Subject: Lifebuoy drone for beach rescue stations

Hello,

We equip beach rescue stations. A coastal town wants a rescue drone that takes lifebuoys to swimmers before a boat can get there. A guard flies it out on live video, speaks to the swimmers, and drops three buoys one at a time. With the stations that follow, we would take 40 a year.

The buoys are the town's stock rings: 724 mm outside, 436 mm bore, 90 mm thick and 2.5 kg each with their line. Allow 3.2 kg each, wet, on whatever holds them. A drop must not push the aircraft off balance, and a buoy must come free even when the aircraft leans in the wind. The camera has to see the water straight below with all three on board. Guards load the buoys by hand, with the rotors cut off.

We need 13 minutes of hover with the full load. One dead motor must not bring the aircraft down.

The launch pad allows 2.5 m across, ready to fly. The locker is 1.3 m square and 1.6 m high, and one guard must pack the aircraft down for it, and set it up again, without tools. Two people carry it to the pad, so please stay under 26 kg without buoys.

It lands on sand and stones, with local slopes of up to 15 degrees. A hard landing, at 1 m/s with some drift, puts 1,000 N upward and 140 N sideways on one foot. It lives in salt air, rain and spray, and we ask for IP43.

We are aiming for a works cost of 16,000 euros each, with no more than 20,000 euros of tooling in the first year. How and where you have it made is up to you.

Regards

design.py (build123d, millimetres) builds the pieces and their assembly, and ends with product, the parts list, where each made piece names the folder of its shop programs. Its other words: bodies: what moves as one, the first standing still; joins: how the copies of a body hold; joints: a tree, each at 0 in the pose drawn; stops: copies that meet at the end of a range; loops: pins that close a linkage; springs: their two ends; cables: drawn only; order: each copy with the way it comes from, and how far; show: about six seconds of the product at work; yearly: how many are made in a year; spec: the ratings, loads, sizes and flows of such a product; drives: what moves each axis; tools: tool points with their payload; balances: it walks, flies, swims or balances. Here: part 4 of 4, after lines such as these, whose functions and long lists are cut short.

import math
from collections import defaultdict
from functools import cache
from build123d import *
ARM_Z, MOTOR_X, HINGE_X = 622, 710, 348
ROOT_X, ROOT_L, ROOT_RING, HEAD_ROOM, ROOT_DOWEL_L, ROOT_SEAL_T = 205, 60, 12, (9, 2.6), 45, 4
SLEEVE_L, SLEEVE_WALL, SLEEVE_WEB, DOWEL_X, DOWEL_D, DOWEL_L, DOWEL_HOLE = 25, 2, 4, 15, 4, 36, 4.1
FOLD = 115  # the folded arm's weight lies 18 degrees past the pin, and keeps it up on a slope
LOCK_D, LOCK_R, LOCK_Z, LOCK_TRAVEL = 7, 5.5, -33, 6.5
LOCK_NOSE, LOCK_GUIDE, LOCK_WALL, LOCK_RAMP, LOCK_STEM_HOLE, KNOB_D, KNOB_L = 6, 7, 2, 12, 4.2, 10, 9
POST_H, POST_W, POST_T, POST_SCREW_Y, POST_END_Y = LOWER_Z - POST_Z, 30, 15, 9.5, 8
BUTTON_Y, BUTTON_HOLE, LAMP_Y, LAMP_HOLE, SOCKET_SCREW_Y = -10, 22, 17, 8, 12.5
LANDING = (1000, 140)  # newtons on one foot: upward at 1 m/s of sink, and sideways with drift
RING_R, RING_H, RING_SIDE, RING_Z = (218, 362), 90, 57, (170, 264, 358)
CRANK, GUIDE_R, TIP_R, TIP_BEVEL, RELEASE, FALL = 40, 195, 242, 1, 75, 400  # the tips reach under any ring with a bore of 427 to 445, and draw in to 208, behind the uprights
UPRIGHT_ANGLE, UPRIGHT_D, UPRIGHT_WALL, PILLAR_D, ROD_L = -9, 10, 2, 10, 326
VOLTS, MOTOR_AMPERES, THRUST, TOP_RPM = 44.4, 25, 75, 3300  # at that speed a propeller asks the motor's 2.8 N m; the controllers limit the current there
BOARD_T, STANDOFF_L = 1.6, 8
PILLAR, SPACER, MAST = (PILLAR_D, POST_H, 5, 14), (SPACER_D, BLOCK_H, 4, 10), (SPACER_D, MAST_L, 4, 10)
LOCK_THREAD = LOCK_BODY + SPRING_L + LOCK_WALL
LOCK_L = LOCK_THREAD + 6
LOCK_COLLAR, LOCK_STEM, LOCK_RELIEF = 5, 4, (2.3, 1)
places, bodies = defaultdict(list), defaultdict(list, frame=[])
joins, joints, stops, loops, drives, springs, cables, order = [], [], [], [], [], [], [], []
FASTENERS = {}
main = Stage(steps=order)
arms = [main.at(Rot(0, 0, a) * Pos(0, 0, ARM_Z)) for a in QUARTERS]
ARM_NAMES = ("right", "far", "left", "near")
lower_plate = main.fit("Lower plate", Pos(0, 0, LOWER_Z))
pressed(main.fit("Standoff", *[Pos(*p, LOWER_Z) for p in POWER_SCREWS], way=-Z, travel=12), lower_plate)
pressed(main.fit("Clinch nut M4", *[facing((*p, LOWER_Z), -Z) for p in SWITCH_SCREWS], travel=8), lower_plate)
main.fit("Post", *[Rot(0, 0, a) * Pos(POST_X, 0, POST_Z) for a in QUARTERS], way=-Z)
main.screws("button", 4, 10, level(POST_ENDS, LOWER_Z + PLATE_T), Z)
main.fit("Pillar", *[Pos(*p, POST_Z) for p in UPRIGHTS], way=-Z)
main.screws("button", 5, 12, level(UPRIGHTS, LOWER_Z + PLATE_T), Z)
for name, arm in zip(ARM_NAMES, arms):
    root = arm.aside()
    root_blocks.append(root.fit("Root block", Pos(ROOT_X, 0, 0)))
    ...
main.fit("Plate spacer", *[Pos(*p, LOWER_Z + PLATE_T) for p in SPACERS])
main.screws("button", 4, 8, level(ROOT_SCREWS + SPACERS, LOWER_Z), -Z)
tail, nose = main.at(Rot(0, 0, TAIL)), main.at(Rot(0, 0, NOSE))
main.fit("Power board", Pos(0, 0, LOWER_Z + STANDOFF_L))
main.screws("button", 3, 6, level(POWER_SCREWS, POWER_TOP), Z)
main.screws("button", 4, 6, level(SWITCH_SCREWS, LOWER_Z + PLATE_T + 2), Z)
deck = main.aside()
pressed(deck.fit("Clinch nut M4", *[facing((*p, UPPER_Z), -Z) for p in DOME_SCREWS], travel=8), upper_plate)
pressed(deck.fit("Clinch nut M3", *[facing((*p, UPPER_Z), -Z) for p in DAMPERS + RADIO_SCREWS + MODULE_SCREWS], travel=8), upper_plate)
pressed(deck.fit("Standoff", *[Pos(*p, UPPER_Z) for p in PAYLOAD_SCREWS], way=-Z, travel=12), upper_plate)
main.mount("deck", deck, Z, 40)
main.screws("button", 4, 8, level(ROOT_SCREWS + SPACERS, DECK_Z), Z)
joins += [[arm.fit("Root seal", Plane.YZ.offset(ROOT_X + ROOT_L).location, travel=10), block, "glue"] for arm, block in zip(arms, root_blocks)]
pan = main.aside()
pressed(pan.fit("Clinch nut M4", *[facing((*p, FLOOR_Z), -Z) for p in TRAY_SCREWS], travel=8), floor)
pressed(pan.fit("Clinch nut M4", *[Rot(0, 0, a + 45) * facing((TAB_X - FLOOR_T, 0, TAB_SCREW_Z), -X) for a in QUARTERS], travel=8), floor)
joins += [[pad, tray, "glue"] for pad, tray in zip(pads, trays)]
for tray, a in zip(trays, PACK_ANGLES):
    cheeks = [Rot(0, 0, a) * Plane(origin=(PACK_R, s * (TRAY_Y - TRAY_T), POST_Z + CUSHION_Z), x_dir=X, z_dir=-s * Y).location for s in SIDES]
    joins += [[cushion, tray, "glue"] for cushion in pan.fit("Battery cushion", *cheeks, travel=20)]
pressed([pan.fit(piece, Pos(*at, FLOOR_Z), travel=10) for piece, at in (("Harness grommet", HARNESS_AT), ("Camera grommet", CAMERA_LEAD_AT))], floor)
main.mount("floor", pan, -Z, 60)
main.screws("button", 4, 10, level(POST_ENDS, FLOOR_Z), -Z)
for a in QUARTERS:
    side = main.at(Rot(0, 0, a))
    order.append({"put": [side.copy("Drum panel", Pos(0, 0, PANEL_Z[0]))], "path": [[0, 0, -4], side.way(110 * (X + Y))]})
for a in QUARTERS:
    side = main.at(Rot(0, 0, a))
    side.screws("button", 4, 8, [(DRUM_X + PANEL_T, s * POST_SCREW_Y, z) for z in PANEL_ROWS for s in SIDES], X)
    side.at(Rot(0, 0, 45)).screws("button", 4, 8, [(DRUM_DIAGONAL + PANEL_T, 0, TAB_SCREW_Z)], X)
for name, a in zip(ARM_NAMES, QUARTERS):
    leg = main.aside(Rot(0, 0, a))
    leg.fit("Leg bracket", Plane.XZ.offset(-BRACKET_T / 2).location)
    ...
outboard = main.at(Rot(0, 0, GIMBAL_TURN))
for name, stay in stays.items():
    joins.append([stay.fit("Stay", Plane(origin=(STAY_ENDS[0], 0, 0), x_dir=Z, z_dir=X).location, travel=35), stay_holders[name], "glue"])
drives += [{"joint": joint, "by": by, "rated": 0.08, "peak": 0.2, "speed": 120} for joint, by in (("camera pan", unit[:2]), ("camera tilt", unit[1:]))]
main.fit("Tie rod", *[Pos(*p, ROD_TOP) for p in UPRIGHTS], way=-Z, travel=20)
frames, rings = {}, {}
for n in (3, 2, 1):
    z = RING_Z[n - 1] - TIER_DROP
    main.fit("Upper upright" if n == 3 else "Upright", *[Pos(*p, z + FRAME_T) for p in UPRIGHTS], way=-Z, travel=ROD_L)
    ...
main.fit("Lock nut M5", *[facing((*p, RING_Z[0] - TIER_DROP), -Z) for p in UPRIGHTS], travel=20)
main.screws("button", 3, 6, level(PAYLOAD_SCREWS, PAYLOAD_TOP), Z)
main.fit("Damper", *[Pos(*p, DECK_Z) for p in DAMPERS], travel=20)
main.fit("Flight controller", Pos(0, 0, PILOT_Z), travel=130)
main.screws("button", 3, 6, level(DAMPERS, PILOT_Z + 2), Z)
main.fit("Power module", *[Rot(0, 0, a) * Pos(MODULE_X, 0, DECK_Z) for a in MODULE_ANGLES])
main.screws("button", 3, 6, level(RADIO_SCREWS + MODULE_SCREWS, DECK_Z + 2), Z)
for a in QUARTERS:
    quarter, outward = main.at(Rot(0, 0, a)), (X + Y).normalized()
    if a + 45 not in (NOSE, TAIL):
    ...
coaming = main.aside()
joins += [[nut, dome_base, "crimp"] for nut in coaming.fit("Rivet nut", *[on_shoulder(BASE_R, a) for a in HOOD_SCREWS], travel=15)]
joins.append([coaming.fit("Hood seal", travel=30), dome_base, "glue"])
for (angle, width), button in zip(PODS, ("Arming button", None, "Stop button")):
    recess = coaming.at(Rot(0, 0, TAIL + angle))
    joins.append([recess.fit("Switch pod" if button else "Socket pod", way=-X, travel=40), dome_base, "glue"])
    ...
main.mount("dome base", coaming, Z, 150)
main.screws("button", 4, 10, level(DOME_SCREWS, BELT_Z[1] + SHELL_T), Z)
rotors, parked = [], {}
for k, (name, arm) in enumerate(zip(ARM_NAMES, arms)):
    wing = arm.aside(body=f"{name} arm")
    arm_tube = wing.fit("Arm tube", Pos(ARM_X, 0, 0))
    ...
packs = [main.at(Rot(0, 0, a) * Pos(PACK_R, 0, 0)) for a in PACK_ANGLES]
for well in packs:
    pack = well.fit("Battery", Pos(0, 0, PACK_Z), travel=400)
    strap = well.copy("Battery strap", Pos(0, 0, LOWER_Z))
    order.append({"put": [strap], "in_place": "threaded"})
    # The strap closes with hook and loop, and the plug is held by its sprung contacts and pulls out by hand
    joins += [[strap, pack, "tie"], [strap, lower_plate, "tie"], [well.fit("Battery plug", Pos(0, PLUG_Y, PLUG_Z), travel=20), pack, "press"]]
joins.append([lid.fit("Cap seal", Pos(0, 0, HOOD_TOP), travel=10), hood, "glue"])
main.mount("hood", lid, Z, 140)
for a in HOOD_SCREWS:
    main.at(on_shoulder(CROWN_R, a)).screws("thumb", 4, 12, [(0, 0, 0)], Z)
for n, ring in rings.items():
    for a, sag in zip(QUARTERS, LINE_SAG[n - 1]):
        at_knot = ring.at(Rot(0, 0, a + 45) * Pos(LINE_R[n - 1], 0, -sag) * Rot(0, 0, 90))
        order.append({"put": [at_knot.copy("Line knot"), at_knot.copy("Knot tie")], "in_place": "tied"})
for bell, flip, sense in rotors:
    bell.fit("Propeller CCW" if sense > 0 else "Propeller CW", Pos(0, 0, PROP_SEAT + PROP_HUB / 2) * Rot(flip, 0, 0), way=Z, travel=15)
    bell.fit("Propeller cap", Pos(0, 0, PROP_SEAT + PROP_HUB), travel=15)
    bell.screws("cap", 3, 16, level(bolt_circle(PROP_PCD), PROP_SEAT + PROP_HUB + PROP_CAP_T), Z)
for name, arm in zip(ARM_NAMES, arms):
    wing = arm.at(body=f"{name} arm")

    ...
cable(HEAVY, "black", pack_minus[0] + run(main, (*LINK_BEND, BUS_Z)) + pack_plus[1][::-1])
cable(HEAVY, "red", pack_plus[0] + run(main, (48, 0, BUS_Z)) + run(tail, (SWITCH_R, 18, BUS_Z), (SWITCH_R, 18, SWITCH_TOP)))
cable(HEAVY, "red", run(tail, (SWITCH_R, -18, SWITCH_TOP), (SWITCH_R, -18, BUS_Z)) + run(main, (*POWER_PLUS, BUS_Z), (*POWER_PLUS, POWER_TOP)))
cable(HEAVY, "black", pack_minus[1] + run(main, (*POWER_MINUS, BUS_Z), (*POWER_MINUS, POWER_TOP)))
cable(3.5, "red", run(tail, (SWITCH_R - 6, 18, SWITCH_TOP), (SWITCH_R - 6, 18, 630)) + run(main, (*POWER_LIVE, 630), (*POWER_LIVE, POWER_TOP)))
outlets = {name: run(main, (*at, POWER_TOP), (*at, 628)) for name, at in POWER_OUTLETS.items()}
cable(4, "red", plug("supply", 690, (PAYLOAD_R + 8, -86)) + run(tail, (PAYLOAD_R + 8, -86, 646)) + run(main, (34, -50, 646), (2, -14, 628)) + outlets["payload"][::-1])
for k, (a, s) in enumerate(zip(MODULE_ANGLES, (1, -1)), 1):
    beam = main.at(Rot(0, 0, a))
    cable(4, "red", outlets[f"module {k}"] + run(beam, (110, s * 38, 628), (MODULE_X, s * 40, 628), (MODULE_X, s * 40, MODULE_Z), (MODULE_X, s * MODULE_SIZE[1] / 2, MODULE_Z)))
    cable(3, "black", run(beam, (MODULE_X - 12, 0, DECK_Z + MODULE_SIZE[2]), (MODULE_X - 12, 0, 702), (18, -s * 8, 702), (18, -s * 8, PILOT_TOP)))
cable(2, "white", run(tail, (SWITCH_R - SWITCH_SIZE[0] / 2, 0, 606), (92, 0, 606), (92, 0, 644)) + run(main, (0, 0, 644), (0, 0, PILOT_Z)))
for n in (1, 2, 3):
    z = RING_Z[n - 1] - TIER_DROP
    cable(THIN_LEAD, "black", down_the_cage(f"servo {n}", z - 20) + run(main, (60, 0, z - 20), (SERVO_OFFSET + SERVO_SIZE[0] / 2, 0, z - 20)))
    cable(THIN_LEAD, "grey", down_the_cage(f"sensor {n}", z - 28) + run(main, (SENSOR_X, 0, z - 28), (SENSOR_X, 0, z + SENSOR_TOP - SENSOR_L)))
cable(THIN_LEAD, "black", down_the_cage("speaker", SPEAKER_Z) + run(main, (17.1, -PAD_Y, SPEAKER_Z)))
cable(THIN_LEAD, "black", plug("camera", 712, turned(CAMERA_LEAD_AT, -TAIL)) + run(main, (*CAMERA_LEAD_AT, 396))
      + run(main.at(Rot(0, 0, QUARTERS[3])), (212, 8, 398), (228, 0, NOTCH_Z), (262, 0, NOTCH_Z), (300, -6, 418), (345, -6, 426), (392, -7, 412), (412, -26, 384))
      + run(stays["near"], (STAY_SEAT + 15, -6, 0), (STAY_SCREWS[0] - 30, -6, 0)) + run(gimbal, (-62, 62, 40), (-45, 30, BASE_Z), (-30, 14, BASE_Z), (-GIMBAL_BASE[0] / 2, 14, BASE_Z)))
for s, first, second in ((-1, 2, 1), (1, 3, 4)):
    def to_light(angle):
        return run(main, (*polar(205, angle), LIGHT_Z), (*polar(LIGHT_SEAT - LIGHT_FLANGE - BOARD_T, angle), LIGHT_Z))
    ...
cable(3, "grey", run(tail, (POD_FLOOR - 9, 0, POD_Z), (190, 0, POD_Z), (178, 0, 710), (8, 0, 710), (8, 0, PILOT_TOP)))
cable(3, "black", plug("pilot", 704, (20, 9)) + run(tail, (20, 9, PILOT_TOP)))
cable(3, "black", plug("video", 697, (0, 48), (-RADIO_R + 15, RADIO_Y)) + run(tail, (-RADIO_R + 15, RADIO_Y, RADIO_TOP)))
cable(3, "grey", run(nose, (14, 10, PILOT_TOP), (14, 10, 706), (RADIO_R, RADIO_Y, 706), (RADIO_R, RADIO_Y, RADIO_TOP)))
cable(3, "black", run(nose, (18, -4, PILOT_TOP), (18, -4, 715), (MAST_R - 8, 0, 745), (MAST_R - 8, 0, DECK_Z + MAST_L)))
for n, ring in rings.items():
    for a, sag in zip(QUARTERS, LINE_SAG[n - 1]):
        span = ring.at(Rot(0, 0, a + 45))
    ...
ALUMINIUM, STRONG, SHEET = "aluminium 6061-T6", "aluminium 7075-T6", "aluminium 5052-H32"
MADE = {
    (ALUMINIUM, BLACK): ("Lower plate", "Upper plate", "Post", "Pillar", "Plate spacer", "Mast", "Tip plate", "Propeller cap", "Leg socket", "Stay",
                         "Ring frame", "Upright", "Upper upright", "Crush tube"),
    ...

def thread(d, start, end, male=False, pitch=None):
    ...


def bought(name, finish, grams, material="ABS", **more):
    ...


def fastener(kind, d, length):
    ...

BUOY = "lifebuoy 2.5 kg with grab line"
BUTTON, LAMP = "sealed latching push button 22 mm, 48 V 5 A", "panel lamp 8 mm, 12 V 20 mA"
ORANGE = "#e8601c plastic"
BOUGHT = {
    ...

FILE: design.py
    "Arming button": bought(BUTTON, "black plastic", 24, threads=[thread(BUTTON_HOLE, (0, 0, 0), (0, 0, -12), True, 1)]),
    "Stop button": bought(BUTTON, "red plastic", 24, threads=[thread(BUTTON_HOLE, (0, 0, 0), (0, 0, -12), True, 1)]),
    "Button nut": bought("panel nut M22 x 1", "stainless steel", 4, "stainless steel 304", threads=[thread(BUTTON_HOLE, (0, 0, 0), (0, 0, 3), pitch=1)]),
    "Status lamp": bought(LAMP, "chrome", 4, threads=[thread(LAMP_HOLE, (0, 0, 0), (0, 0, -10), True, 0.75)]),
    "Lamp nut": bought("panel nut M8 x 0.75", "stainless steel", 1, "stainless steel 304", threads=[thread(LAMP_HOLE, (0, 0, 0), (0, 0, 3), pitch=0.75)]),
    "Service socket": bought("sealed D-sub socket, 9 pins", "chrome", 7, "zinc"),
    "Harness grommet": bought("split grommet for a 22 mm hole and seven 3 mm leads", "black rubber", 3, "rubber EPDM"),
    "Camera grommet": bought("split grommet for a 14 mm hole and a 3 mm lead", "black rubber", 1, "rubber EPDM"),
    "Lead bush": bought("oval grommet for a 17 x 7.5 slot", "black rubber", 0.6, "rubber EPDM"),
    "Vent mesh": bought("polyamide mesh with 0.8 mm openings, 176 x 26", "black plastic", 0.8, "PA6"),
    "Drain mesh": bought("polyamide mesh with 0.8 mm openings, 10 x 10", "black plastic", 0.1, "PA6"),
    "Hinge seal": bought("O-ring 44 x 1.5, EPDM, 50 Shore A", "black rubber", 0.3, "rubber EPDM"),
    "Battery cushion": bought("self-adhesive foam tape 25 x 3, faced with slip film", "dark grey foam", 0.5, "foam"),
    "Root seal": bought("self-adhesive foam sealing tape 6 x 4", "black foam", 0.5, "foam"),
    "Cap seal": bought("self-adhesive foam sealing tape 6 x 5", "black foam", 2, "foam"),
    "Hood seal": bought("self-adhesive foam sealing tape 10 x 3", "black foam", 3, "foam"),
    "Rivet nut": bought("rivet nut M4, aluminium", "aluminium", 0.6, SHEET, threads=[thread(4, (0, 0, -4), (0, 0, -10))]),
    "Lifebuoy": bought(BUOY, ORANGE, 2460, "HDPE", prop=True),
    "Line knot": bought(BUOY, "#e8701c plastic", 9, "fabric", prop=True),
    "Knot tie": bought(BUOY, "white plastic", 1, "PA6", prop=True),
    "Tie rod": {"bought": f"ROD M5x{ROD_L}", "finish": "stainless steel"},
    "Standoff": {"bought": f"STANDOFF M3x{STANDOFF_L}"},
    "Clinch nut M3": {"bought": "CLINCH M3"},
    "Clinch nut M4": {"bought": "CLINCH M4"},
    "Dowel": {"bought": f"ISO2338 {DOWEL_D}x{DOWEL_L}", "finish": "stainless steel"},
    "Root dowel": {"bought": f"ISO2338 {DOWEL_D}x{ROOT_DOWEL_L}", "finish": "stainless steel"},
    "Washer": {"bought": "ISO7089 M4", "finish": "stainless steel"},
    "Lock nut M3": {"bought": "ISO10511 M3", "finish": "stainless steel"},
    "Lock nut M4": {"bought": "ISO10511 M4", "finish": "stainless steel"},
    "Lock nut M5": {"bought": "ISO7040 M5", "finish": "stainless steel"},
    "Wave washer": {"bought": "DIN137 M4", "finish": "stainless steel"},
    "Pin clip": {"bought": "DIN6799 5", "finish": "stainless steel"},
}
pieces = {name: {"folder": name.lower().replace(" ", "_"), "material": material, "finish": finish} for (material, finish), names in MADE.items() for name in names}
pieces["Pillar"]["threads"] = [thread(5, (0, 0, 0), (0, 0, PILLAR[3])), thread(5, (0, 0, POST_H), (0, 0, POST_H - PILLAR[3]))]
pieces["Lock pin"]["threads"] = [thread(3, (0, 0, LOCK_THREAD + LOCK_RELIEF[1]), (0, 0, LOCK_L), True)]
pieces["Lock knob"]["threads"] = [thread(3, (0, 0, 0), (0, 0, KNOB_L))]
pieces |= BOUGHT | {name: fastener(*size) for name, size in FASTENERS.items()}
pieces["Thumb screw M4x12"]["finish"] = "blackened steel"  # black-oxide stainless, on the black hood


def spin(turns):
    return {bell.body: sense * 360 * turns + parked.get(bell.body, 0) for bell, _, sense in rotors}


product = {
    "name": "Lifebuoy rescue drone",
    "yearly": 40,
    "pieces": pieces,
    "bodies": dict(bodies),
    "joins": joins,
    "joints": joints,
    "stops": stops,
    "loops": loops,
    "springs": springs,
    "drives": drives,
    "tools": [{"on": frames[n], "at": [0, 0, RING_Z[n - 1]], "payload_kg": 3.2} for n in frames],
    "balances": True,
    # Supply rails:
    #   44.4 V for the rotors, 87 A in hover and 200 A at peak: two 6S packs in series, 8 AWG through the main switch to the power board.
    #   44.4 V unswitched, live while the packs are plugged in: 14 AWG from the main switch's battery terminal to three 5 A fuses on the power board, each with an XT30 outlet.
    #   Twice 5 V 3 A: a power module on each of two outlets, for the flight controller alone; each also reports the battery's voltage, for the warning and the return home.
    #   12 V 2.5 A, 7.4 V 2.5 A and 3.3 V: converters on the payload board, from the third outlet.
    # Each lift motor (25 A from the battery at peak): three 14 AWG leads from its controller in the arm; a 12 AWG pair with an XT60 plug and a 40 A fuse on the power board; a signal lead from the flight controller.
    # Release servos (7.4 V, one moves at a time) and lock sensors (12 V): a three-core lead each from the payload board, down the cage.
    # Gimbal camera, speaker, lights, status lamps and video transmitter (12 V): a lead each from the payload board; camera, speaker, sensors and lights have a fuse each.
    # Flight controller: it feeds the control radio and the satellite receiver, and sends 3.3 V signals to the payload board on a six-way plug, which fits no other socket there; its lead to the main switch brings the ground there and the current signal back.
    # Arming and stop buttons: a pair each to the main switch, in series in its enable loop. Either one cuts all eight rotors, and leaves avionics and dropper on, for loading.
    "cables": cables,
    "order": order,
    "show": [
        {"move": spin(1), "seconds": 0.7, "steady": True},
        {"move": spin(2) | {"camera pan": -90, "camera tilt": 80}, "seconds": 0.8, "steady": True},
        *[step for n in (1, 2, 3) for step in ({"move": spin(1 + 2 * n) | {f"release {n}": RELEASE}, "seconds": 0.55, "steady": True},
                                               {"move": spin(2 + 2 * n) | {f"drop {n}": RING_Z[0] - RING_H / 2}, "seconds": 0.55, "steady": True})],
        {"move": {f"{name} lock": LOCK_TRAVEL for name in ARM_NAMES} | {"camera pan": 0, "camera tilt": 0}, "seconds": 0.8},
        {"move": {f"{name} fold": FOLD for name in ARM_NAMES}, "seconds": 1.3},
    ],
    "spec": {
        "grams": 24200,
        "volts": VOLTS, "watts": 3850, "ip": 43, "run_hours": 0.22,
        # Full thrust of one motor and of one pair, and a hard landing; all four arms and legs are alike
        "loads": [{"on": "Motor base-1", "newtons": THRUST, "way": [0, 0, 1]}, {"on": "Spider-1", "newtons": 2 * THRUST, "way": [0, 0, 1], "at": [MOTOR_X, 0, ARM_Z]},
                  *[{"on": "Leg end-1", "newtons": newtons, "way": way} for newtons, way in zip(LANDING, ([0, 0, 1], [0, 1, 0]))]],
    },
}
